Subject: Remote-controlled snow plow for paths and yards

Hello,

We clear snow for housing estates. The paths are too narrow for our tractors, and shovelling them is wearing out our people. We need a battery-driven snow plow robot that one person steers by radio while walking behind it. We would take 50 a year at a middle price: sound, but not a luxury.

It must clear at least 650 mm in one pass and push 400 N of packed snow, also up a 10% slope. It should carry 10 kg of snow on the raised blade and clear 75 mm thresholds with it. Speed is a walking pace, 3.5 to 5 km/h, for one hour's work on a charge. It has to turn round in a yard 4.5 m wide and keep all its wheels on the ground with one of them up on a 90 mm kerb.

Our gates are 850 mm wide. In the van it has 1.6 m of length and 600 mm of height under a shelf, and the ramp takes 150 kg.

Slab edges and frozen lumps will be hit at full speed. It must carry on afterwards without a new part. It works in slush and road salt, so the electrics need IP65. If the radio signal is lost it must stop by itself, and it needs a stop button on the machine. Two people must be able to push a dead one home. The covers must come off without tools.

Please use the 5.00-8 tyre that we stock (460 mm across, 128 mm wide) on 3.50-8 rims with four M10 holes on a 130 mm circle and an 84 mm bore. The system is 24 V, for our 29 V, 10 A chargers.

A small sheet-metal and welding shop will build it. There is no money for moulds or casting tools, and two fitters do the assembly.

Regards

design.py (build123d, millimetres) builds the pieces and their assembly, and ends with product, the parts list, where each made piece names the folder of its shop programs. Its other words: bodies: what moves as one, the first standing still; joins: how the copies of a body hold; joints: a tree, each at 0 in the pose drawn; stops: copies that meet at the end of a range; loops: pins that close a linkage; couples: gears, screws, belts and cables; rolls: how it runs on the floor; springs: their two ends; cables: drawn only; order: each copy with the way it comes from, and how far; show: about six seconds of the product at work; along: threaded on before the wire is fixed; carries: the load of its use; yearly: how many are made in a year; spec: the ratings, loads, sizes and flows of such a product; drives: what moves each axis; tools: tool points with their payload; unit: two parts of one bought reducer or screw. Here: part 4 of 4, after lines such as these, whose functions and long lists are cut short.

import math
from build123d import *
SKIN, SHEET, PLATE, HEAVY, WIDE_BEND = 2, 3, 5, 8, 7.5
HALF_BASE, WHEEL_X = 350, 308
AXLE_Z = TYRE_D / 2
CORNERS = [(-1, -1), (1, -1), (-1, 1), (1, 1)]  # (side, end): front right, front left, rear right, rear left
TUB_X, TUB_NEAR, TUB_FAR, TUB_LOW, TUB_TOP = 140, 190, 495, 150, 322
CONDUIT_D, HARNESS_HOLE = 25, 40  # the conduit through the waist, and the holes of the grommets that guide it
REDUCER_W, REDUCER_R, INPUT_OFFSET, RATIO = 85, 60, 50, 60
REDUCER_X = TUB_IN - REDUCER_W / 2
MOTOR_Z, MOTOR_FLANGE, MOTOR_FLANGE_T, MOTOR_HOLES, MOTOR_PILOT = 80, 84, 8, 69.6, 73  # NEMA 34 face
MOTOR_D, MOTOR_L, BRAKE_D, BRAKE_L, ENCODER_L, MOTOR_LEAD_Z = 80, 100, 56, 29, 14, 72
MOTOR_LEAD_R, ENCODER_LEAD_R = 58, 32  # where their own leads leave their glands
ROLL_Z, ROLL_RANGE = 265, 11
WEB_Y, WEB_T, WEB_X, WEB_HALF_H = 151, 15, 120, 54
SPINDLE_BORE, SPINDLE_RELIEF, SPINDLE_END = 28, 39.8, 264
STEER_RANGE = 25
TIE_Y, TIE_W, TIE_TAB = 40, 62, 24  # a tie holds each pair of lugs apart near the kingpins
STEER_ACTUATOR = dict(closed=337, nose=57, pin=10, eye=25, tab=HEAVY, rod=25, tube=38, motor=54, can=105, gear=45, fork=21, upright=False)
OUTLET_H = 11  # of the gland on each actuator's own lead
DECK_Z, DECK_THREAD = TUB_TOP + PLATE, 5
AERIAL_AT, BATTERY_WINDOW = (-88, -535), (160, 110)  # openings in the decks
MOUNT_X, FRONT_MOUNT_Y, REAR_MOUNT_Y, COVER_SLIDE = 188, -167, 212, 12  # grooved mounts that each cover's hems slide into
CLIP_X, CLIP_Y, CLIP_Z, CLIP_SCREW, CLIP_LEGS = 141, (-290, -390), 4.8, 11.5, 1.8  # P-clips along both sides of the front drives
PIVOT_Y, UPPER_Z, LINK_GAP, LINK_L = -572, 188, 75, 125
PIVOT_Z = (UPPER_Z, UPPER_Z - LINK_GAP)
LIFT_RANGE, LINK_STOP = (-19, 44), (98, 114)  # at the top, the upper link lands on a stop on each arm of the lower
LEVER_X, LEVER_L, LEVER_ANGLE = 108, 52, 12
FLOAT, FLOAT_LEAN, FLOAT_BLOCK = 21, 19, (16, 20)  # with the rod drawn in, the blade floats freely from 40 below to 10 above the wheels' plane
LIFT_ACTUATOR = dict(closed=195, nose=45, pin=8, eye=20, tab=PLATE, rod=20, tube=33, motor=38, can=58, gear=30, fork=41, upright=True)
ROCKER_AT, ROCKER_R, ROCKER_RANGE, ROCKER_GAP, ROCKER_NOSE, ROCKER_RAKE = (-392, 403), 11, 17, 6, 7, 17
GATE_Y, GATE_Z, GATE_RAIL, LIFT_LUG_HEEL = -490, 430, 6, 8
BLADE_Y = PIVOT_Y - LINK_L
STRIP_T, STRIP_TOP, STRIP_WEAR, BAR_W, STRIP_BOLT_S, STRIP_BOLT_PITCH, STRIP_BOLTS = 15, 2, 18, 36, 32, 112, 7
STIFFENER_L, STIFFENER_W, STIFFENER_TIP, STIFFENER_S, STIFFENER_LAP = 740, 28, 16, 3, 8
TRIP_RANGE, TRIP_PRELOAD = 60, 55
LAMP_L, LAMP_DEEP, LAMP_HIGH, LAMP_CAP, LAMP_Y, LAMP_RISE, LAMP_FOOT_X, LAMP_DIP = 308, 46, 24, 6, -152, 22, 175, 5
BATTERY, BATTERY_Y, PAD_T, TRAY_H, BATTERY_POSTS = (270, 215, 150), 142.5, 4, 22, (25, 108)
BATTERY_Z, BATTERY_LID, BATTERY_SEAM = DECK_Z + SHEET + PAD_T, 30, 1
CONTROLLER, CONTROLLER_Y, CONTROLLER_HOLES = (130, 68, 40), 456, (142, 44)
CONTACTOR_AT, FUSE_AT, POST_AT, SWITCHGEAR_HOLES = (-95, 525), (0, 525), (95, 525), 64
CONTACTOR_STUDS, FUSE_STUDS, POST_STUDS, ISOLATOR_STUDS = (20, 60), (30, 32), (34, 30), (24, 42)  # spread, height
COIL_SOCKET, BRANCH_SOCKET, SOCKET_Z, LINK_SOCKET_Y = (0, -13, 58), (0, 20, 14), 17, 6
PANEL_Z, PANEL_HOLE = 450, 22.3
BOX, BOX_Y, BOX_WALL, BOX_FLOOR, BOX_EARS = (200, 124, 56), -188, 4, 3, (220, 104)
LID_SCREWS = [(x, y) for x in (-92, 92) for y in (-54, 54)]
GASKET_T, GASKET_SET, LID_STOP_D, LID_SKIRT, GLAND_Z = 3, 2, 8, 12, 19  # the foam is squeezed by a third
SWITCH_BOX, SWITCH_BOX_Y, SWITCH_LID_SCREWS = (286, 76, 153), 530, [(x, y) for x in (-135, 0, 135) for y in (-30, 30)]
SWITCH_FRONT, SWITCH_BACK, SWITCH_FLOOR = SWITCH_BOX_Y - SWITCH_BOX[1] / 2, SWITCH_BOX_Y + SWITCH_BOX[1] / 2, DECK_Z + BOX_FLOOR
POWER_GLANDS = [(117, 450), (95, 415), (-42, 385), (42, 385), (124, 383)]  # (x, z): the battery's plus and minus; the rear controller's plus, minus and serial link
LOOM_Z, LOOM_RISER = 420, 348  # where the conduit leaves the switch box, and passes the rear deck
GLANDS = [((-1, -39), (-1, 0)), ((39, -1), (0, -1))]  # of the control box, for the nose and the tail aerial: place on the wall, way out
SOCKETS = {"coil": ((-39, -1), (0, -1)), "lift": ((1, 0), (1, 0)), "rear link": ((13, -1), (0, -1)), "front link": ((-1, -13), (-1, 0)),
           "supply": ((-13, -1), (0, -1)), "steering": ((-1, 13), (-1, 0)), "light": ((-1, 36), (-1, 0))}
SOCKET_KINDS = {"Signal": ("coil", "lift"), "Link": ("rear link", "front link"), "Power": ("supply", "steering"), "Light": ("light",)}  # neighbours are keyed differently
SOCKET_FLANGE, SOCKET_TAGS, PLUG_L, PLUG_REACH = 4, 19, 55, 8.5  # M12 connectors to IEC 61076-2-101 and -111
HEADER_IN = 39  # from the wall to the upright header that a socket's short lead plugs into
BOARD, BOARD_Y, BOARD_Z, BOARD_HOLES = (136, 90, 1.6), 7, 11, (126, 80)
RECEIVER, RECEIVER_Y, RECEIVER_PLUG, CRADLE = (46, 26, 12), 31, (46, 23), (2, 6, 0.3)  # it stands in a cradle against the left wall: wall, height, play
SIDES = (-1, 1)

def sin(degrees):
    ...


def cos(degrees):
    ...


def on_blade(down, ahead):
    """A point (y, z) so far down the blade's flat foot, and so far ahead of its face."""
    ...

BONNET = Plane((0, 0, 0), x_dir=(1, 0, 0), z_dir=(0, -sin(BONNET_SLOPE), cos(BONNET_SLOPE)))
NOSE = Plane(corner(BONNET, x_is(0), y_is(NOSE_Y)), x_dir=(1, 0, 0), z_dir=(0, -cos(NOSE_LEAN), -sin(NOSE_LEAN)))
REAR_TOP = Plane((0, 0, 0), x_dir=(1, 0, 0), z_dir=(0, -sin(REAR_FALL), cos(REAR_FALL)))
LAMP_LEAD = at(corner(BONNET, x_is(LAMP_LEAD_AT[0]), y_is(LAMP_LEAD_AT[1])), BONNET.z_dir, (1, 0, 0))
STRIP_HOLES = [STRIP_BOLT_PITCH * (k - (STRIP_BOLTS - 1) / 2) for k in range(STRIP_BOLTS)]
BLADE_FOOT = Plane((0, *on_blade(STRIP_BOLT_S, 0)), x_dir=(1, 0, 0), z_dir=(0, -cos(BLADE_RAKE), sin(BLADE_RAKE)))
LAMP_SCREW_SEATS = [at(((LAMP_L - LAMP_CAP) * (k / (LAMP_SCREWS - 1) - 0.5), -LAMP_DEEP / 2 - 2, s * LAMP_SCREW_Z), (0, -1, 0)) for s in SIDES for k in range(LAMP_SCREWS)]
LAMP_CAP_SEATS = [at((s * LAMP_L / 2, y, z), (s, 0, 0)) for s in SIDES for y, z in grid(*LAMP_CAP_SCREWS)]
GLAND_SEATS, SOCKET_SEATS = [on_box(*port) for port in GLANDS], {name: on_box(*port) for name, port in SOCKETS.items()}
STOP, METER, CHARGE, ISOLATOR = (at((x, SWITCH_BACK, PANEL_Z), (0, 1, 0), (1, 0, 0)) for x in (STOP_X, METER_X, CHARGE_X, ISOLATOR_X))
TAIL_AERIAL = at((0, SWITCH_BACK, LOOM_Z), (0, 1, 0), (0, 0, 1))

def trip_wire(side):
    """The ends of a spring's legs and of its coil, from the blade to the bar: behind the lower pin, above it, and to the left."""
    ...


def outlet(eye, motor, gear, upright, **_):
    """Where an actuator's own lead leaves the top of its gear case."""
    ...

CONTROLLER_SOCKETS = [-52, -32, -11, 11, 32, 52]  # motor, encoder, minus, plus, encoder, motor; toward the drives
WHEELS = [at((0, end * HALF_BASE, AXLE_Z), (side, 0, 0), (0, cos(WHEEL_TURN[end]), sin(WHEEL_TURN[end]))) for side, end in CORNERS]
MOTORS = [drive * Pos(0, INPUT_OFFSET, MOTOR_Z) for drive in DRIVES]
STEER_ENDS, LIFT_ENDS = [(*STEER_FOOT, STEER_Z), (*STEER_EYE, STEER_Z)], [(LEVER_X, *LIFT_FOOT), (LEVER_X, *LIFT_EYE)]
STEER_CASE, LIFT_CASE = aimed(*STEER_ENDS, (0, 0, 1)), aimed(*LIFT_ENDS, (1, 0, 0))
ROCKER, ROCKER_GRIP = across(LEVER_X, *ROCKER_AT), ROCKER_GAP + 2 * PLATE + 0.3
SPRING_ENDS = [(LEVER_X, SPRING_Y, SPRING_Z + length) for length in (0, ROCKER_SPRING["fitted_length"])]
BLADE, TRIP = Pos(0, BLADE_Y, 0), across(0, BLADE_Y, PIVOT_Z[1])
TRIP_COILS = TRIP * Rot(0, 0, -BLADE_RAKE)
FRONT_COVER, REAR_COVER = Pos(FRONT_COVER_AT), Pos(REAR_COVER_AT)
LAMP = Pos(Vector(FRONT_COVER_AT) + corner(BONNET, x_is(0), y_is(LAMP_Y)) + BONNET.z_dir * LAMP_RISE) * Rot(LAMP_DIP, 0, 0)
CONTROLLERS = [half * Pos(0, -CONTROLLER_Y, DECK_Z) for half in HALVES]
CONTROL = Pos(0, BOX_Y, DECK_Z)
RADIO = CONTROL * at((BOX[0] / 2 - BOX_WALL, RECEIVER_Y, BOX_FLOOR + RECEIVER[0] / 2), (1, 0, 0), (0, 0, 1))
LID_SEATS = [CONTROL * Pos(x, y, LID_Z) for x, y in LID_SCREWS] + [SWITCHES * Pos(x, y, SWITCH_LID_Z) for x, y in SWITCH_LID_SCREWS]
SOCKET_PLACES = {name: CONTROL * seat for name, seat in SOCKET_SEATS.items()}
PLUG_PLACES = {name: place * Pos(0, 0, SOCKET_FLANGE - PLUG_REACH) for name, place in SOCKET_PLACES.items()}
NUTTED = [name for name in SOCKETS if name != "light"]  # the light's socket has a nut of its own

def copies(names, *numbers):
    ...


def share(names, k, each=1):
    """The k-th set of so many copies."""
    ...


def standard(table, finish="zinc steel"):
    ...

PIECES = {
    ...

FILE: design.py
    **standard({"GLAND M12": "Gland, Aerial gland", "GLAND M16": "Power gland"}, "black plastic"),
}

CORNER_NAMES = ["front right", "front left", "rear right", "rear left"]
HALF_OF, SIDE_OF_CORNER = {-1: "front", 1: "rear"}, copies("Tub side", 1, 2, 4, 3)


def axle_copies(k):
    return (share("Axle housing, Wheel outer spacer, Bore circlip, Wheel seal, Reducer case, Motor case, Brake body, Brake lever, Encoder", k)
            + share("Wheel bearing outer", k, 2) + share("Axle screw, Motor screw", k, 4))


def wheel_copies(k):
    return (share("Wheel shaft, Wheel inner spacer, Shaft circlip, Drive key, Hub key, Hub, Hub cap, Hub screw, Tyre, Inner tube, Reducer output", k)
            + share("Wheel bearing inner, Rim half", k, 2) + share("Rim bolt, Rim nut, Wheel screw", k, 4))


def facing(part, way=None):
    """The control box's sockets or plugs: all, or those on one wall."""
    return [f"{kind} {part}-{n}" for kind, names in SOCKET_KINDS.items() for n, name in enumerate(names, 1) if way in (None, SOCKETS[name][1])]


SWITCH_LID = range(len(LID_SCREWS) + 1, len(LID_SEATS) + 1)  # the numbers of its screws and inserts
LAMP_COPIES = copies("Light bar, Light bar lens") + share("Light bar screw", 0, len(LAMP_SCREW_SEATS + LAMP_CAP_SEATS))
BODIES = {
    "rear": copies("Rear deck"),
    "yoke": copies("Yoke web, Yoke tie, Steering arm, Roll spindle, Roll inner spacer, Spindle circlip") + ["Harness grommet-2"]
    + copies("Yoke lug, Roll bearing inner, Kingpin sleeve, Kingpin screw, Kingpin nut", 1, 2),
    "front": copies("Front deck, Belly pan, Front bulkhead, Fork tie, Steering lug, Rocker gate, Left hanger, Right hanger, Motor controller, Control box, Control board, Box gasket, Box lid")
    + copies("Receiver, Front cover, Nose bracket, Grommet, Aerial gland, Harness grommet, Loom gland, Loom nut, Thrust washer, Light socket nut, Rocker pin, Rocker clip, Rocker spring") + LAMP_COPIES
    + copies("Tub side, Fork lug, Lift lug, Kingpin bush, Stay spacer, Pivot plate, Nose screw, Knob, Clinch nut, Cover mount, Mount screw, Gland, Gland nut", 1, 2)
    + copies("Lamp bracket, Lamp screw, Lamp foot screw, Lamp nut", 1, 2) + facing("socket") + facing("plug") + share("Box nut", 0, len(NUTTED))
    + share("Stay screw, Stay nut, Plate bolt, Plate nut, Pivot sleeve, Pivot screw, Pivot nut, Cable clip, Clip screw, Controller screw, Box screw", 0, 4)
    + share("Board insert, Lid insert, Board screw, Lid screw", 0, 4) + share("Hanger screw, Hanger nut", 0, 6) + axle_copies(0) + axle_copies(1),
    "steering case": copies("Steering actuator, Steering pin, Steering clip"),
    "steering rod": copies("Steering rod") + copies("Steering pin, Steering clip", 2),
    "upper link": copies("Upper link, Lift lever, Torque tube") + copies("Pivot bush", 1, 2, 5, 6),
    "lower link": copies("Lower link") + copies("Pivot bush", 3, 4, 7, 8),
    "carrier": copies("Trip bar") + copies("Trip cheek, Cheek bush, Bar screw, Stop sleeve, Stop screw, Stop nut", 1, 2),
    "blade": copies("Blade skin, Blade stiffener, Wear strip, Clamp bar, Trip mandrel, Right trip spring, Left trip spring") + copies("Blade rib, Skid lug, Skid, Mandrel screw", 1, 2)
    + share("Skid bolt, Skid nut", 0, 4) + copies("Pivot sleeve", 5, 6) + share("Strip bolt, Strip nut", 0, STRIP_BOLTS),
    "rocker": copies("Lift rocker, Spring cap"),
    "lift case": copies("Lift actuator, Lift pin, Lift clip"),
    "lift rod": copies("Lift rod") + copies("Lift pin, Lift clip", 2),
    "float block": copies("Float block"),
    **{f"{name} wheel": wheel_copies(k) for k, name in enumerate(CORNER_NAMES)},
    **{f"{name} rotor": share("Motor rotor, Brake disc, Reducer input", k) for k, name in enumerate(CORNER_NAMES)},
}


def joined(how, first, others):
    return [[first, other, how] for other in others]


# All welds are MIG fillets. Nuts are self-locking, and screws in tapped holes are set with medium threadlocker.
# Each bearing is pressed on its shaft by its inner ring, on the bench, and slides in an H7 bore: between a shoulder and a circlip at the wheels, between two circlips at the waist.
# The faces that the stay screws clamp are masked from the powder.
JOINS = [
    *[join for k, end in enumerate(("Front", "Rear")) for piece in (f"{end} deck-1", f"{end} bulkhead-1", f"Belly pan-{k + 1}") for join in joined("weld", piece, share("Tub side", k, 2))],
    *joined("weld", "Front bulkhead-1", copies("Fork lug", 1, 2)), ["Tub side-1", "Steering lug-1", "weld"], ["Front deck-1", "Rocker gate-1", "weld"],
    *[join for piece in copies("Front deck, Rocker gate") for join in joined("weld", piece, copies("Lift lug", 1, 2))],
    *[[f"{end} deck-1", f"{end} bulkhead-1", "weld"] for end in ("Front", "Rear")], ["Tub side-4", "Cover rest-1", "weld"], ["Tub side-3", "Cover rest-2", "weld"],
    *joined("weld", "Yoke web-1", copies("Yoke lug", 1, 2) + copies("Steering arm, Roll spindle")),
    *[join for pair in ("Fork", "Yoke") for join in joined("weld", f"{pair} tie-1", copies(f"{pair} lug", 1, 2))],
    *[join for k, side in enumerate(SIDE_OF_CORNER) for join in joined("weld", side, share("Stay nut", k, 2))],
    ["Upper link-1", "Lift lever-1", "weld"], *joined("weld", "Torque tube-1", copies("Lift lever, Upper link")), ["Blade skin-1", "Blade stiffener-1", "weld"],
    *[join for piece in copies("Blade skin, Blade stiffener") for join in joined("weld", piece, copies("Blade rib, Skid lug", 1, 2))],
    *[[*share(pair, k), "press"] for pair in ("Fork lug, Kingpin bush", "Trip cheek, Cheek bush") for k in range(2)],
    *joined("press", "Upper link-1", copies("Pivot bush", 1, 2, 5, 6)), *joined("press", "Lower link-1", copies("Pivot bush", 3, 4, 7, 8)),
    ["Roll housing-1", "Roll seal-1", "press"], *joined("press", "Roll spindle-1", copies("Roll bearing inner", 1, 2)),
    *[[*share("Axle housing, Wheel seal", k), "press"] for k in range(4)],
    *[join for k in range(4) for join in joined("press", f"Wheel shaft-{k + 1}", share("Wheel bearing inner", k, 2))],
    *joined("press", "Nose bracket-1", copies("Clinch nut", 1, 2)), *joined("press", "Rear panel-1", copies("Clinch nut", 3, 4)),
    *joined("press", "Control box-1", share("Board insert, Lid insert", 0, 4)), *joined("press", "Switch box-1", copies("Lid insert", *SWITCH_LID)),  # knurled and melted in
    *joined("glue", "Battery strap-1", copies("Strap cushion", 1, 2)), ["Control box-1", "Receiver-1", "glue"], ["Rear cover-1", "Edge trim-1", "glue"],
]


def joint(name, on_body, moves, place, axis, kind="hinge", **more):
    return {"name": name, "type": kind, "on": on_body, "moves": moves, "at": list(place), "axis": list(axis), **more}


UPWARD, DOWNWARD, FORWARD, BACKWARD, LEFT, RIGHT = (0, 0, 1), (0, 0, -1), (0, -1, 0), (0, 1, 0), (1, 0, 0), (-1, 0, 0)
RIGID = {"float": 0, "hold-down": 0}  # the actuator carries the blade: its block lies at the foot of the slot, and its rocker at the top of the gate
JOINTS = [
    joint("chassis roll", "rear", "yoke", (0, TUB_NEAR, ROLL_Z), BACKWARD, range=[-ROLL_RANGE, ROLL_RANGE], holds_by="load"),  # free: the ground sets it
    joint("steer", "yoke", "front", (0, 0, ROLL_Z), UPWARD, range=[-STEER_RANGE, STEER_RANGE]),
    joint("steering swing", "front", "steering case", STEER_ENDS[0], UPWARD),
    joint("steering stroke", "steering case", "steering rod", STEER_ENDS[1], STEER_CASE.z_axis.direction, "slide"),
    joint("lift", "front", "upper link", (0, PIVOT_Y, PIVOT_Z[0]), RIGHT, range=list(LIFT_RANGE), after=RIGID),
    joint("lower pivot", "front", "lower link", (0, PIVOT_Y, PIVOT_Z[1]), RIGHT),
    joint("blade pivot", "upper link", "carrier", (0, BLADE_Y, PIVOT_Z[0]), RIGHT),
    joint("trip", "carrier", "blade", TRIP.position, LEFT, range=[0, TRIP_RANGE], after={"lift": 13, **RIGID}),  # the blade rides up as it tips
    joint("float", "upper link", "float block", LIFT_ENDS[1], (0, -sin(FLOAT_LEAN), cos(FLOAT_LEAN)), "slide", range=[0, FLOAT], holds_by="load", after={"lift": 22, "hold-down": 0}),
    joint("hold-down", "front", "rocker", ROCKER.position, LEFT, range=[0, ROCKER_RANGE], after={"lift": LIFT_RANGE[1], "float": FLOAT}),
    joint("lift swing", "rocker", "lift case", LIFT_ENDS[0], RIGHT),
    joint("lift stroke", "lift case", "lift rod", LIFT_ENDS[1], LIFT_CASE.z_axis.direction, "slide"),
    *[joint(f"{name} wheel", HALF_OF[end], f"{name} wheel", (side * WHEEL_X, end * HALF_BASE, AXLE_Z), LEFT) for name, (side, end) in zip(CORNER_NAMES, CORNERS)],
    *[joint(f"{name} rotor", HALF_OF[end], f"{name} rotor", motor.position, UPWARD) for name, (side, end), motor in zip(CORNER_NAMES, CORNERS, MOTORS)],
]


def put(items, way=None, travel=40):
    return {"put": items, "from": list(way), "travel": travel} if way else {"put": items}


def group(name, steps, way, travel):
    return [{"group": name, "steps": steps}, put(["@" + name], way, travel)]


def in_turn(items, way, travel=40):
    return [put([item], way, travel) for item in items]


def each_side(names, inward=False, each=1, first=0, travel=40):
    """The right side's copies, then the left side's."""
    return [put(share(names, first + k, each), (-s if inward else s, 0, 0), travel) for k, s in enumerate(SIDES)]


def bearing(name, n):
    return copies(f"{name} bearing inner, {name} bearing outer", n)


def tub_steps(k, end):
    sides = [step for corner in (2 * k, 2 * k + 1) for step in group(
        f"side {corner + 1}", [put([SIDE_OF_CORNER[corner]]), put(share("Stay nut", corner, 2), (-CORNERS[corner][0], 0, 0), 10)], DOWNWARD, 40)]
    return [put([f"{end} deck-1"]), *sides, put([f"{end} bulkhead-1"], DOWNWARD, 140), put(share("Belly pan", k), DOWNWARD, 190)]


def lug_steps(pair, way):
    """Two lugs on their tie go into their notches as one."""
    return group(f"{pair} lugs".lower(), [put([f"{pair} tie-1"]), put([f"{pair} lug-1"], UPWARD, 15), put([f"{pair} lug-2"], DOWNWARD, 15)], way, 40)


def axle_steps(k):
    out, back = (CORNERS[k][0], 0, 0), (-CORNERS[k][0], 0, 0)
    shaft = [put(share("Wheel shaft", k)), put(bearing("Wheel", 2 * k + 2), back, 190), *in_turn(share("Wheel inner spacer, Wheel outer spacer", k), back, 170),
             put(bearing("Wheel", 2 * k + 1), back, 130), put(share("Shaft circlip", k), back, 110), put(share("Drive key", k), WHEELS[k].x_axis.direction, 10)]
    unit = [put(share("Axle housing", k)), *group(f"shaft {k + 1}", shaft, out, 200), *in_turn(share("Bore circlip, Wheel seal", k), out, 60)]
    aside = [[-45, 0, 0]] if CORNER_NAMES[k] == "front left" else []  # it passes beside the lift lugs
    reducer = {"put": share("Reducer case, Reducer output, Reducer input", k), "path": [*aside, [0, 0, 240]]}
    return [reducer, *group(f"axle {k + 1}", unit, out, 70), put(share("Axle screw", k, 4), out),
            put(share("Motor case, Motor rotor, Brake body, Brake lever, Brake disc, Encoder", k), UPWARD, 60), put(share("Motor screw", k, 4), UPWARD, 30)]


def wheel_steps(k):
    out, back = (CORNERS[k][0], 0, 0), (-CORNERS[k][0], 0, 0)
    wheel = [put(share("Tyre, Inner tube", k)), put([f"Rim half-{2 * k + 2}"], out, 70), put([f"Rim half-{2 * k + 1}"], back, 70),
             put(share("Rim bolt", k, 4), back), put(share("Rim nut", k, 4), out)]
    return [put(share("Hub key", k), WHEELS[k].x_axis.direction, 10), *in_turn(share("Hub, Hub cap, Hub screw", k), out, 45),
            *group(f"wheel {k + 1}", wheel, out, 90), put(share("Wheel screw", k, 4), out)]


def link_steps(*bushes):
    return [put(copies("Pivot bush", *bushes), RIGHT, 10), put(copies("Pivot bush", *[n + 1 for n in bushes]), LEFT, 10)]


def pivot_steps():
    """The links' four rear pivots."""
    return [put(share(name, k), (SIDES[k % 2] * way, 0, 0), travel) for k in range(4) for name, way, travel in (("Pivot sleeve", -1, 13), ("Pivot screw", -1, 60), ("Pivot nut", 1, 20))]


def rocker_steps():
    """The rocker's eye goes through the gate; its tail is then pressed down, against the spring, and pinned."""
    rocker = {"put": copies("Lift rocker"), "path": [[0, far * cos(slope), far * sin(slope)] for far, slope in ((8, 18), (45, 35), (40, 90))],
              "turn": {"at": [LEVER_X, GATE_Y + PLATE, GATE_Z], "axis": list(LEFT), "angle": 18}}
    return [*in_turn(copies("Rocker spring, Spring cap"), UPWARD, 30), rocker, put(copies("Rocker pin"), LEFT, 25), put(copies("Rocker clip"), FORWARD, 12)]


def carrier_steps():
    """The springs go on wound up and tied; the ties are cut once the blade is on."""
    cheeks = [step for k, s in enumerate(SIDES) for step in group(f"cheek {k + 1}", [put(share("Trip cheek", k)), put(share("Cheek bush", k), (-s, 0, 0), 12)], (s, 0, 0), 15)]
    carrier = [put(copies("Trip mandrel")), put(copies("Right trip spring"), RIGHT, 130), put(copies("Left trip spring"), LEFT, 130), put(copies("Trip bar"), FORWARD), *cheeks, *each_side("Bar screw", travel=25)]
    return [*each_side("Pivot sleeve", True, first=4, travel=13), *group("carrier", carrier, FORWARD, 60),
            *each_side("Stop sleeve", travel=16), *each_side("Stop screw", True, travel=45), *each_side("Stop nut", travel=20)]


def wall_steps(way):
    """The glands and sockets of one wall of the control box, and their nuts."""
    glands, out = [n for n, (_, wall) in enumerate(GLANDS, 1) if wall == way], Vector(way)
    nuts = [f"Box nut-{n}" for n, name in enumerate(NUTTED, 1) if SOCKETS[name][1] == way] + copies("Light socket nut") * (SOCKETS["light"][1] == way)
    return [put([f"Gland-{n}" for n in glands] + facing("socket", way), out, 22), put([f"Gland nut-{n}" for n in glands] + nuts, -out, 18)]


def through_bay(items, way):
    """Down through the opening in a deck, and then along the tub to its bulkhead."""
    return {"put": items, "path": [list(Vector(way) * 90), [0, 0, 130]]}


def slid_on(name, slide, way, travel):
    """A cover is lowered, then slid into its mounts."""
    return {"put": ["@" + name], "path": [list(Vector(slide) * COVER_SLIDE), list(Vector(way) * travel)]}


BLADE_FACE, BLADE_BACK, ROOF, WALLS = BLADE_FOOT.z_dir, -BLADE_FOOT.z_dir, REAR_TOP.z_dir, [(0, -1), (-1, 0), (1, 0)]
ORDER = [
    *tub_steps(1, "Rear"), *each_side("Cover rest"),
    *group("yoke", [put(copies("Yoke web")), put(copies("Roll spindle"), BACKWARD), *lug_steps("Yoke", FORWARD), put(copies("Steering arm"), RIGHT, 150), put(["Harness grommet-2"], FORWARD, 14),
                    *group("roll housing", [put(copies("Roll housing")), *in_turn(copies("Roll bore circlip, Roll seal"), FORWARD, 20)], BACKWARD, 100),
                    put(bearing("Roll", 1), BACKWARD, 80), *in_turn(copies("Roll inner spacer, Roll outer spacer"), BACKWARD, 70), put(bearing("Roll", 2), BACKWARD, 25),
                    *in_turn(["Spindle circlip-1", "Roll bore circlip-2"], BACKWARD, 15)], FORWARD, 110),
    through_bay(share("Roll screw", 0, 4), BACKWARD),
    *group("front tub", [*tub_steps(0, "Front"), *lug_steps("Fork", BACKWARD), put(copies("Steering lug"), RIGHT), put(copies("Lift lug", 1, 2), UPWARD), put(copies("Rocker gate"), UPWARD),
                         put(["Kingpin bush-1"], DOWNWARD, 12), put(["Kingpin bush-2"], UPWARD, 12), put(copies("Harness grommet"), BACKWARD, 14),
                         put(copies("Loom gland"), BACKWARD, 20), through_bay(copies("Loom nut"), FORWARD)], FORWARD, 70),

    *in_turn(share("Thrust washer, Kingpin sleeve, Kingpin screw", 0), UPWARD, 45), put(["Kingpin nut-1"], DOWNWARD, 20),
    *in_turn(share("Kingpin sleeve, Kingpin screw", 1), DOWNWARD, 45), put(["Kingpin nut-2"], UPWARD, 20),
    *[step for k in range(4) for step in axle_steps(k)],
    put(copies("Steering actuator, Steering rod"), RIGHT, 60), put(copies("Steering pin", 1, 2), UPWARD, 36), put(copies("Steering clip", 1, 2), RIGHT, 15),

    put(copies("Right hanger"), RIGHT), put(copies("Left hanger"), LEFT), put(share("Hanger screw", 0, 6), UPWARD), put(share("Hanger nut", 0, 6), DOWNWARD, 20),
    put(copies("Stay spacer", 1, 2), DOWNWARD, 170), *each_side("Stay screw", each=2), put(copies("Bumper"), BACKWARD, 110), *each_side("Stay screw", each=2, first=2),
    put(copies("Pivot plate", 1, 2), FORWARD), *each_side("Plate bolt", each=2), *each_side("Plate nut", True, 2, travel=15),
    *rocker_steps(), put(copies("Lift actuator, Lift rod"), DOWNWARD, 120), put(["Lift pin-1"], LEFT, 30), put(["Lift clip-1"], FORWARD, 12),
    *group("upper link", [put(copies("Upper link")), *group("lever", [put(copies("Torque tube")), put(copies("Lift lever"), LEFT)], DOWNWARD, 40),
                          put(copies("Float block"), RIGHT, 10), *link_steps(1, 5)], FORWARD, 110),
    *group("lower link", [put(copies("Lower link")), *link_steps(3, 7)], FORWARD, 60), *pivot_steps(),
    put(["Lift pin-2"], RIGHT, 30), put(["Lift clip-2"], FORWARD, 12), *carrier_steps(),
    *group("blade", [put(copies("Blade skin")), *in_turn(copies("Blade stiffener") + copies("Blade rib", 1, 2), BLADE_BACK), put(copies("Skid lug", 1, 2), -BLADE_FOOT.y_dir, 60),
                     *in_turn(copies("Wear strip, Clamp bar"), BLADE_FACE), put(share("Strip bolt", 0, STRIP_BOLTS), BLADE_FACE), put(share("Strip nut", 0, STRIP_BOLTS), BLADE_BACK, 20),
                     put(copies("Skid", 1, 2), BACKWARD), *each_side("Skid bolt", each=2), *each_side("Skid nut", True, 2, travel=15)], -BLADE_FOOT.y_dir, 60),
    *each_side("Mandrel screw"),

    put(copies("Motor controller", 1, 2) + copies("Battery tray"), UPWARD), put(share("Controller screw", 0, 8) + share("Tray screw", 0, 4), UPWARD),
    *group("rear panel", [put(copies("Rear panel")), put(copies("Clinch nut", 3, 4), -ROOF, 10)], BACKWARD, 60), put(share("Panel screw", 0, 4), UPWARD, 15),
    *group("switch box", [put(copies("Switch box")), put(copies("Lid insert", *SWITCH_LID), UPWARD, 15), put(share("Power gland", 0, len(POWER_GLANDS)) + ["Loom gland-2"], FORWARD, 20),
                          put([f"Box nut-{len(NUTTED) + k + 1}" for k in range(len(POWER_GLANDS))] + ["Loom nut-2"], BACKWARD, 15)], UPWARD, 200),
    *[{"put": [item], "path": [[0, 0, 35], [0, 8, 0], [0, 0, 130]]} for item in copies("Contactor, Minus post")], put(copies("Fuse holder"), UPWARD, 160),
    put(share("Switchgear screw", 0, 6), UPWARD),
    put(copies("Stop button, Stop button head"), BACKWARD, 50), put(copies("Voltmeter, Charge socket, Tail aerial"), BACKWARD), put(share("Panel nut", 0, 3) + ["Gland nut-3"], FORWARD, 45),
    {"put": ["Isolator-1"], "path": [[0, -21, 0], [0, 0, 60]]}, put(["Panel nut-4"], BACKWARD, 25),
    {**put(copies("Isolator key"), BACKWARD, 20), "turn": {"at": list(ISOLATOR.position), "axis": list(BACKWARD), "angle": 90}},
    *in_turn(copies("Switch gasket, Switch lid"), UPWARD), put(copies("Lid screw", *SWITCH_LID), UPWARD, 20),
    *group("control box", [put(copies("Control box")), put(share("Board insert, Lid insert", 0, 4), UPWARD, 15), *[step for way in WALLS for step in wall_steps(way)],
                           put(copies("Control board"), UPWARD, 60), put(share("Board screw", 0, 4), UPWARD, 15), put(copies("Receiver"), UPWARD, 60)], UPWARD, 60),
    put(share("Box screw", 0, 4), UPWARD, 15), *in_turn(copies("Box gasket, Box lid"), UPWARD), put(share("Lid screw", 0, 4), UPWARD, 20),
    *[step for k in range(4) for step in wheel_steps(k)],
    put(copies("Battery pad"), UPWARD), put(copies("Battery"), UPWARD, 60),
    *group("strap", [put(copies("Battery strap")), put(copies("Strap cushion", 1, 2), DOWNWARD, 10)], UPWARD, 180), put(copies("Strap screw", 1, 2), UPWARD, 15),

    *group("nose bracket", [put(copies("Nose bracket")), put(copies("Clinch nut", 1, 2), -NOSE.z_dir, 10)], UPWARD, 60), put(copies("Nose screw", 1, 2), UPWARD, 15),
    put(copies("Cover mount", 1, 2) + share("Cable clip", 0, 4) + copies("Aerial gland"), UPWARD, 12), *each_side("Cover mount", first=2, travel=30),
    put(share("Mount screw, Clip screw", 0, 4), UPWARD, 20), *[put(facing("plug", way), Vector(way), 12) for way in WALLS],
    {"group": "front cover", "steps": [
        put(copies("Front cover")), put(copies("Grommet"), BONNET.z_dir, 14), put(copies("Lamp bracket", 1, 2), BONNET.z_dir), put(copies("Lamp foot screw", 1, 2), BONNET.z_dir),
        put(copies("Lamp nut", 1, 2), -BONNET.z_dir, 15), put(LAMP_COPIES, BONNET.z_dir), *each_side("Lamp screw", travel=15)]},
    slid_on("front cover", FORWARD, NOSE.y_dir, 220), put(copies("Knob", 1, 2), NOSE.z_dir, 20),
    {"group": "rear cover", "steps": [put(copies("Rear cover")), put(copies("Edge trim"), REAR_TOP.y_dir, 15)]},
    slid_on("rear cover", REAR_TOP.y_dir, UPWARD, 230), put(copies("Knob", 3, 4), ROOF, 20),
]


def run(body, d, *corners):
    """The points of a cable that follows these corners, bent to four diameters where there is room."""
    p = [Vector(c) for c in corners]
    ways, spans = [(b - a).normalized() for a, b in zip(p, p[1:])], [(b - a).length for a, b in zip(p, p[1:])]
    legs = [0, *[4.4 * d * math.tan(math.radians(a.get_angle(b)) / 2) for a, b in zip(ways, ways[1:])], 0]
    room = [min(1, (span - 1) / (a + b or 1)) for span, a, b in zip(spans, legs, legs[1:])]
    points = [(p[0], ways[0])]
    for k in range(1, len(p) - 1):
        leg = legs[k] * min(room[k - 1], room[k])
        half = ways[k - 1].get_angle(ways[k]) / 2
        crown = p[k] + (ways[k] - ways[k - 1]) * leg / (2 + 2 * cos(half))
        points += [(p[k] - ways[k - 1] * leg, ways[k - 1]), (crown, (ways[k - 1] + ways[k]).normalized()), (p[k] + ways[k] * leg, ways[k])]
    return [[body, [round(v, 1) for v in point], [round(v, 3) for v in way]] for point, way in [*points, (p[-1], ways[-1])]]


def cable(d, colour, *stages):
    return {"d": d, "finish": f"{colour} rubber", "through": [point for body, *corners in stages for point in run(body, d, *corners)]}


def loom(x, up):
    """The way through the conduit, so far off its middle: from the switch box down through the roll spindle, and between the kingpins into the front tub."""
    z, y = ROLL_Z + up, LOOM_RISER - up
    stages = [("rear", (x, SWITCH_FRONT, LOOM_Z + up), (x, y, LOOM_Z + up), (x, y, z), (x, SPINDLE_END + 4, z)),
              ("yoke", (x, WEB_Y, z), (x, TIE_Y + HEAVY, z)), ("front", (x, -TIE_Y - HEAVY, z), (x, -TUB_NEAR, z))]
    return cable(CONDUIT_D, "black", *stages)


def harness(d, colour, lane, rear, turn, riser, *front):
    """One lead of the loom. In the switch box it leaves the conduit's line at y = turn; in the front tub it rises at y = -riser."""
    x, up = (0, 0) if lane is None else (LANE_R * cos(lane), LANE_R * sin(lane))
    first = run("rear", d, *rear, (x, turn, LOOM_Z + up), (x, SWITCH_FRONT + 8, LOOM_Z + up))
    last = run("front", d, (x, -TUB_NEAR - 20, ROLL_Z + up), (x, -riser, ROLL_Z + up), (front[0].X, -riser, front[0].Z), *front)
    return {"d": d, "finish": f"{colour} rubber", "through": first + loom(x, up)["through"] + last}


def pigtail(name):
    """From a socket's solder ends up and over into the plug of its header on the board."""
    tags, header = ((SOCKET_PLACES[name] * Pos(0, 0, -depth)).position for depth in (SOCKET_TAGS - 2, HEADER_IN))
    high = Vector(0, 0, 29)
    return cable(3, "grey", ("front", tags + (0, 0, 4.2), tags + high, header + high, (header.X, header.Y, BOARD_TOP + 9)))


def through_gland(k, reach=45):
    """Two points on the axis of one of the switch box's glands: outside, and inside."""
    x, z = POWER_GLANDS[k]
    return Vector(x, SWITCH_FRONT - reach, z), Vector(x, SWITCH_BOX_Y, z)


def drive_leads(end):
    """Power, and brake with encoder, from a controller to its two motors."""
    y, foot, turn = HALF_BASE - INPUT_OFFSET, AXLE_Z + MOTOR_Z, end * (SOCKET_Y - 27)
    kinds = [(7, MOTOR_LEAD_R, foot + MOTOR_LEAD_Z, CONTROLLER_SOCKETS[-1]), (5, ENCODER_LEAD_R, foot + MOTOR_L + BRAKE_L + ENCODER_L / 2, CONTROLLER_SOCKETS[-2])]
    return [cable(d, "black", (HALF_OF[end], (s * REDUCER_X, end * (y + reach), high), (s * REDUCER_X, turn, high), (s * socket, turn, SOCKET_HIGH), (s * socket, end * SOCKET_Y, SOCKET_HIGH)))
            for s in SIDES for d, reach, high, socket in kinds]


def through_clips(side):
    return [(side * CLIP_X, CLIP_Y[0] + 20, CLIP_HIGH), (side * CLIP_X, CLIP_Y[-1] - 25, CLIP_HIGH)]


def studs(place, size, *sides):
    return [Vector(place[0] + s * size[0] / 2, place[1], SWITCH_FLOOR + size[1]) for s in sides]


# Terminals
SOCKET_Y, SOCKET_HIGH, GLAND_HIGH, CLIP_HIGH = CONTROLLER_Y - CONTROLLER[1] / 2 - 10, DECK_Z + SOCKET_Z, DECK_Z + GLAND_Z, DECK_Z + CLIP_Z
BATTERY_MINUS, BATTERY_PLUS = (Vector(s * BATTERY_POSTS[0], BATTERY_Y + BATTERY[1] / 2 + 14, BATTERY_Z + BATTERY_POSTS[1]) for s in SIDES)
ISOLATOR_OUT, ISOLATOR_IN = (ISOLATOR.position + (s * ISOLATOR_STUDS[0] / 2, -BOX_WALL - ISOLATOR_STUDS[1], 0) for s in SIDES)
FUSE_OUT, FUSE_IN = studs(FUSE_AT, FUSE_STUDS, *SIDES)
CONTACTOR_IN, CONTACTOR_OUT = studs(CONTACTOR_AT, CONTACTOR_STUDS, *SIDES)
POSTS = studs(POST_AT, POST_STUDS, -1, 0, 1)
COIL, BRANCH = Vector(*CONTACTOR_AT, SWITCH_FLOOR) + COIL_SOCKET, Vector(*FUSE_AT, SWITCH_FLOOR) + BRANCH_SOCKET
STOP_TAGS, METER_TAGS, CHARGE_TAGS, TAIL_TAGS = (seat.position - (0, depth, 0) for seat, depth in ((STOP, 43), (METER, 34), (CHARGE, 24), (TAIL_AERIAL, 8)))
PLUS_IN, MINUS_IN, PLUS_OUT, MINUS_OUT, LINK_IN = (through_gland(k) for k in range(len(POWER_GLANDS)))
(FRONT_MINUS, FRONT_PLUS), (REAR_MINUS, REAR_PLUS) = ([Vector(-end * x, end * SOCKET_Y, SOCKET_HIGH) for x in CONTROLLER_SOCKETS[2:4]] for end in HALF_OF)
FRONT_SERIAL, REAR_SERIAL = ((place * Pos(-CONTROLLER[0] / 2 - 10, LINK_SOCKET_Y, SOCKET_Z)).position for place in CONTROLLERS)
PLUGS = {name: (place * Pos(0, 0, PLUG_L)).position for name, place in PLUG_PLACES.items()}
NOSE_GLAND, TAIL_GLAND = ((CONTROL * seat).position for seat in GLAND_SEATS)
LEAD_HOLE, BOARD_TOP = (FRONT_COVER * LAMP_LEAD).position, DECK_Z + BOARD_Z + BOARD[2]
TAIL_INPUT, NOSE_INPUT, RADIO_LEAD = (RADIO.position + place for place in [*[(-RECEIVER[2] / 2, -RECEIVER[1] / 2, up) for up in (12, 19)], (-RECEIVER[2], 0, 12)])
AERIAL_Y = BOX_Y - BOX[1] / 2 + 11  # both aerial leads follow the box's walls, clear of the fuses
RADIO_PLUG = Vector(RECEIVER_PLUG[0], BOX_Y + BOARD_Y + RECEIVER_PLUG[1], BOARD_TOP + 7)
STEER_LEAD, LIFT_LEAD = ((case * outlet(**size) * Pos(0, 0, OUTLET_H)).position for case, size in ((STEER_CASE, STEER_ACTUATOR), (LIFT_CASE, LIFT_ACTUATOR)))
POWER_RISER, SIGNAL_RISER, LANE_R, LUG = 365, 328, 6.2, Vector(0, 4, -4)  # where the leads pass the front deck; their circle in the conduit; a ring lug's place on its stud

# Rails
#   24 V wheel drives, 52 A rated, 62 A for seconds: battery, isolator, 70 A fuse and contactor in 10 mm2; 6 mm2 silicone wire on to each motor controller
#   24 V control, 8 A rated, 9.7 A with both actuators at their limits: the fuse block's 15 A branch, in 2 x 1.5 mm2 through both contacts of the stop button and the waist
#     to J1 of the control board. There it parts behind three fuses: steering (F1, 7.5 A); lift, light and precharge (F2, 5 A); logic and contactor coil (F3, 2 A)
#   24 V voltmeter: the fuse block's 1 A branch
#   5 V, 1 A: converter U1 on the board, for its microcontroller, the receiver and both potentiometers
# Loads and inputs; each lead has a keyed M12 plug on the control box, but for the aerials, whose miniature plugs pass their glands
#   Wheel motors, 13 A rated and limited to 15.5 A each: a channel of the controller on their deck, 2 x 2.5 mm2; their brakes and encoders: the same controller, one 6-core lead each
#     A brake's hand release breaks its coil's circuit, and the controller then will not drive
#   Motor controllers: a serial port each, J3 (rear) and J4 (front)
#   Steering actuator, 4.6 A, with its potentiometer: bridge Q3 to Q8, J5, in 2 x 1 and 3 x 0.34 mm2. Shunt R20 and comparator U5 chop it at 6 A; after a second's stall it is switched off
#   Lift actuator, 1.7 A, with its potentiometer: bridge U3, limited to 1.9 A, J6
#   Light bar, 1.5 A: switch Q2, J7. Receiver: J8, with one aerial under the nose and one on the tail; it listens to the stronger
#   Contactor coil: switch Q1, J2. A lost signal ramps the drives down and then drops the contactor, and the wheel brakes close
#   Precharge: Q9 and 10 ohms, through J2's third core and the fuse block's 2 A way to the contactor's output. The contactor closes once that stands within 3 V of the battery;
#     if it stays live with the contactor dropped, the contacts have welded, and the robot will not arm
#   Stop button: cuts the control rail, and with it steering, lift, precharge and the contactor's coil. After its release the transmitter must arm the robot again
#   Charge socket: to the battery's side of the isolator and to the minus post
# The six leads through the waist lie in a corrugated nylon conduit, which glands grip at both ends; its front end is sealed round them
# Motors, brakes and actuators come with their own leads, which leave them through glands; the lift actuator's loop lets it sink with the rocker
# Ring lugs with their boots, and the plugs on the board's headers, the battery and the motor controllers are not drawn
CABLES = [
    cable(7, "red", ("rear", BATTERY_PLUS, BATTERY_PLUS + (0, 132, 6), PLUS_IN[0], ISOLATOR_IN)),
    cable(7, "red", ("rear", ISOLATOR_OUT + (-4, 4, 0), (FUSE_IN.X, FUSE_IN.Y, PANEL_Z), FUSE_IN)),
    cable(7, "red", ("rear", FUSE_OUT + LUG, FUSE_OUT + LUG + (0, 29, 0), CONTACTOR_IN + LUG + (0, 29, 0), CONTACTOR_IN + LUG)),
    cable(7, "black", ("rear", BATTERY_MINUS, BATTERY_MINUS + (0, 132, 0), MINUS_IN[0] - (0, 5, 0), (POSTS[1].X, POSTS[1].Y, MINUS_IN[1].Z), POSTS[1])),
    cable(6, "red", ("rear", CONTACTOR_OUT + (4, 0, -5), PLUS_OUT[1] - (0, 5, 0), PLUS_OUT[0] - (0, 61, 0), REAR_PLUS - (0, 26, 0), REAR_PLUS)),
    cable(6, "black", ("rear", POSTS[0] + (-3, 0, -3), MINUS_OUT[1] - (0, 5, 0), MINUS_OUT[0] - (0, 61, 0), REAR_MINUS - (0, 26, 0), REAR_MINUS)),
    loom(0, 0),
    harness(6, "red", 234, [CONTACTOR_OUT, CONTACTOR_OUT + (0, 0, 25)], 528, POWER_RISER + 14, FRONT_PLUS),
    harness(6, "black", 306, [POSTS[2], POSTS[2] + (0, 19, 40)], 542, POWER_RISER, FRONT_MINUS),
    harness(6, "grey", 90, [STOP_TAGS + (7, 3, 0), STOP_TAGS + (40, 1, 0)], 528, SIGNAL_RISER, PLUGS["supply"]),
    harness(5, "yellow", 162, [COIL, COIL + (0, 0, 34)], 523, SIGNAL_RISER, PLUGS["coil"]),
    harness(5, "grey", 18, [REAR_SERIAL, (LINK_IN[0].X, REAR_SERIAL.Y, SOCKET_HIGH), (LINK_IN[0].X, REAR_SERIAL.Y, LINK_IN[0].Z), LINK_IN[1] + (0, 25, 0)], 555, SIGNAL_RISER, PLUGS["rear link"]),
    harness(3, "black", None, [TAIL_TAGS], TAIL_TAGS.Y - 20, SIGNAL_RISER + 15, TAIL_GLAND + (0, 22, 0),
            (TAIL_INPUT.X - 22, TAIL_GLAND.Y + 22, TAIL_INPUT.Z), (TAIL_INPUT.X, TAIL_GLAND.Y + 22, TAIL_INPUT.Z), TAIL_INPUT),
    cable(6, "grey", ("rear", BRANCH - (4, 0, 0), BRANCH + (-4, 0, 44), STOP_TAGS + (0, 20, -35), STOP_TAGS + (0, 20, -7))),
    cable(3, "black", ("rear", POSTS[0] + (0, 3, -8), POSTS[0] + (0, 20, -8), BRANCH + (45, 0, 22), BRANCH + (18, 0, 22), BRANCH + (18, 0, 0))),
    cable(3, "grey", ("rear", METER_TAGS + (0, 22, -9), METER_TAGS + (0, 22, -42), BRANCH + (7, 5, 55), BRANCH + (7, 5, 0))),
    cable(3, "yellow", ("rear", COIL + (4, 0, 0), COIL + (4, 0, 18), BRANCH + (7, -33, 62), BRANCH + (7, -4, 40), BRANCH + (7, -4, 0))),
    cable(3, "yellow", ("rear", CONTACTOR_OUT + LUG, CONTACTOR_OUT + LUG + (10, 9, 0), BRANCH + (-11, 4, 34), BRANCH + (-11, 4, 0))),
    cable(4, "red", ("rear", CHARGE_TAGS + (0, 0, 5), CHARGE_TAGS + (0, -15, 8), ISOLATOR_IN + (0, 6, 20), ISOLATOR_IN + (0, 6, 4))),
    cable(4, "black", ("rear", CHARGE_TAGS + (0, 5, -8), CHARGE_TAGS + (0, 5, -70), POSTS[1] + (0, 26, -4), POSTS[1] + (0, 3, -4))),
    *drive_leads(-1), *drive_leads(1), *[pigtail(name) for name in SOCKETS],
    cable(5, "red", ("front", PLUGS["front link"], PLUGS["front link"] - (22, 0, 0), (-172, -240, 340), *through_clips(-1), (-200, -478, 334), (-176, -522, 334), (-124, -508, 338),
                     FRONT_SERIAL - (41, 0, 0), FRONT_SERIAL)),
    cable(7, "black", ("front", PLUGS["steering"], PLUGS["steering"] - (24, 0, 0), (-174, -178, 402), STEER_LEAD + (0, -8, 78), STEER_LEAD + (0, -8, 46)), ("steering case", STEER_LEAD + (0, 0, 6), STEER_LEAD)),
    cable(5, "black", ("front", PLUGS["lift"], PLUGS["lift"] + (22, 0, 0), (172, -240, 340), *through_clips(1), (CLIP_X, -442, CLIP_HIGH), (CLIP_X, -420, 440), (LEVER_X, -392, 452), (LIFT_LEAD.X, -392, 452),
                       (LIFT_LEAD.X, -410, 425)), ("lift case", LIFT_LEAD + (0, 21, 17), LIFT_LEAD + (0, 0, 17), LIFT_LEAD)),
    cable(5, "black", ("front", PLUGS["light"], (-171, PLUGS["light"].Y, GLAND_HIGH), (-160, -165, 410), (-152, -290, 425), LEAD_HOLE - BONNET.z_dir * 45, LEAD_HOLE + BONNET.z_dir * 20,
                       (LAMP * Pos(3 - LAMP_L / 2, LAMP_DEEP / 2 + 2, 0)).position)),
    cable(3, "black", ("front", NOSE_INPUT, (NOSE_INPUT.X, NOSE_GLAND.Y + 4, NOSE_INPUT.Z), (NOSE_INPUT.X - 18, AERIAL_Y, NOSE_INPUT.Z), (NOSE_GLAND.X + 45, AERIAL_Y, NOSE_INPUT.Z), NOSE_GLAND + (21, 0, 0),
                       (-140, NOSE_GLAND.Y, GLAND_HIGH), (-140, -440, 368),
                       (*AERIAL_AT, 368), (*AERIAL_AT, 304), (-12, AERIAL_AT[1], 248), (-38, AERIAL_AT[1], 224), (-71, AERIAL_AT[1], 261))),
    cable(3, "grey", ("front", RADIO_LEAD, RADIO_LEAD - (11, 0, 0), RADIO_PLUG + (0, 0, 37), RADIO_PLUG)),
]

product = {
    "name": "Radio-controlled snow plough robot",
    "yearly": 50,
    "pieces": PIECES,
    "bodies": BODIES,
    "joins": JOINS,
    "joints": JOINTS,
    "stops": [{"joint": "chassis roll", "at": s * ROLL_RANGE, "between": ["Yoke web-1", "Rear deck-1"]} for s in SIDES]
    + [{"joint": "lift", "at": LIFT_RANGE[1], "between": ["Upper link-1", "Lower link-1"]}]
    + [{"joint": "float", "at": end, "between": ["Float block-1", "Lift lever-1"]} for end in (0, FLOAT)]
    + [{"joint": "hold-down", "at": end, "between": ["Lift rocker-1", "Rocker gate-1"]} for end in (0, ROCKER_RANGE)]
    + [{"joint": "trip", "at": end, "between": share(pair, 0)} for end, pair in ((0, "Blade rib, Stop sleeve"), (TRIP_RANGE, "Blade stiffener, Trip cheek"))],
    "springs": [{"copy": "Rocker spring-1", "from": ["front", list(SPRING_ENDS[0])], "to": ["rocker", list(SPRING_ENDS[1])]},
                *[{"copy": f"{name} trip spring-1", **{end: [body, list((TRIP_COILS * Pos(trip_wire(s)[k])).position)] for end, body, k in (("from", "blade", 0), ("to", "carrier", -1))}}
                  for name, s in zip(("Right", "Left"), SIDES)]],
    "loops": [{"between": ["steering rod", "yoke"], "at": list(STEER_ENDS[1]), "axis": list(UPWARD)},
              {"between": ["lower link", "blade"], "at": [0, BLADE_Y, PIVOT_Z[1]], "axis": list(RIGHT)},
              {"between": ["lift rod", "float block"], "at": list(LIFT_ENDS[1]), "axis": list(RIGHT)}],
    "couples": [{"follows": f"{name} rotor", "drive": f"{name} wheel", "ratio": RATIO, "between": share("Reducer input, Reducer output", k), "unit": True} for k, name in enumerate(CORNER_NAMES)],
    "drives": [*[{"joint": f"{name} wheel", "by": share("Motor case, Motor rotor", k), "rated": 40, "peak": 48, "speed": 300, "brake": True} for k, name in enumerate(CORNER_NAMES)],
               {"joint": "steer", "by": copies("Steering actuator, Steering rod"), "rated": 200, "peak": 260, "speed": 13, "brake": True},
               {"joint": "lift", "by": copies("Lift actuator, Lift rod"), "rated": 38, "peak": 42, "speed": 12, "brake": True}],
    "rolls": {"along": list(FORWARD), "wheels": [[f"{name} wheel", f"Tyre-{k + 1}"] for k, name in enumerate(CORNER_NAMES)]},
    "tools": [{"on": "Blade skin-1", "at": [0, BLADE_Y + on_blade(0, 0)[0], on_blade(0, 0)[1]], "payload_kg": 10}],
    "carries": [{"on": ["Blade skin-1"], "newtons": 400, "way": list(BACKWARD)}],  # from rest, the drives push 695 N at their rating and 835 at their limit
    "cables": CABLES,
    "order": ORDER,
    "show": [{"move": {"roll": 500}, "light": True, "seconds": 2, "steady": True}, {"move": {"lift": LIFT_RANGE[1] - 2, **RIGID}, "seconds": 1},
             {"move": {"roll": 100, "steer": STEER_RANGE}, "seconds": 1.5}, {"move": {"roll": 0, "steer": -STEER_RANGE}, "seconds": 1.5},
             {"move": {"steer": 0, "lift": 0, **RIGID}, "seconds": 1}],
    "spec": {"grams": 120000, "volts": 24, "watts": 1200, "run_hours": 1,
             "loads": [{"on": "Blade skin-1", "newtons": 835, "way": list(BACKWARD), "at": [STRIP_HOLES[-1], BLADE_Y + on_blade(STIFFENER_S, 0)[0], on_blade(STIFFENER_S, 0)[1]]}],  # stalled on one corner
             "ip": 65},  # of the two gasketed boxes and of each sealed unit outside them: the vented covers only shed snow
}
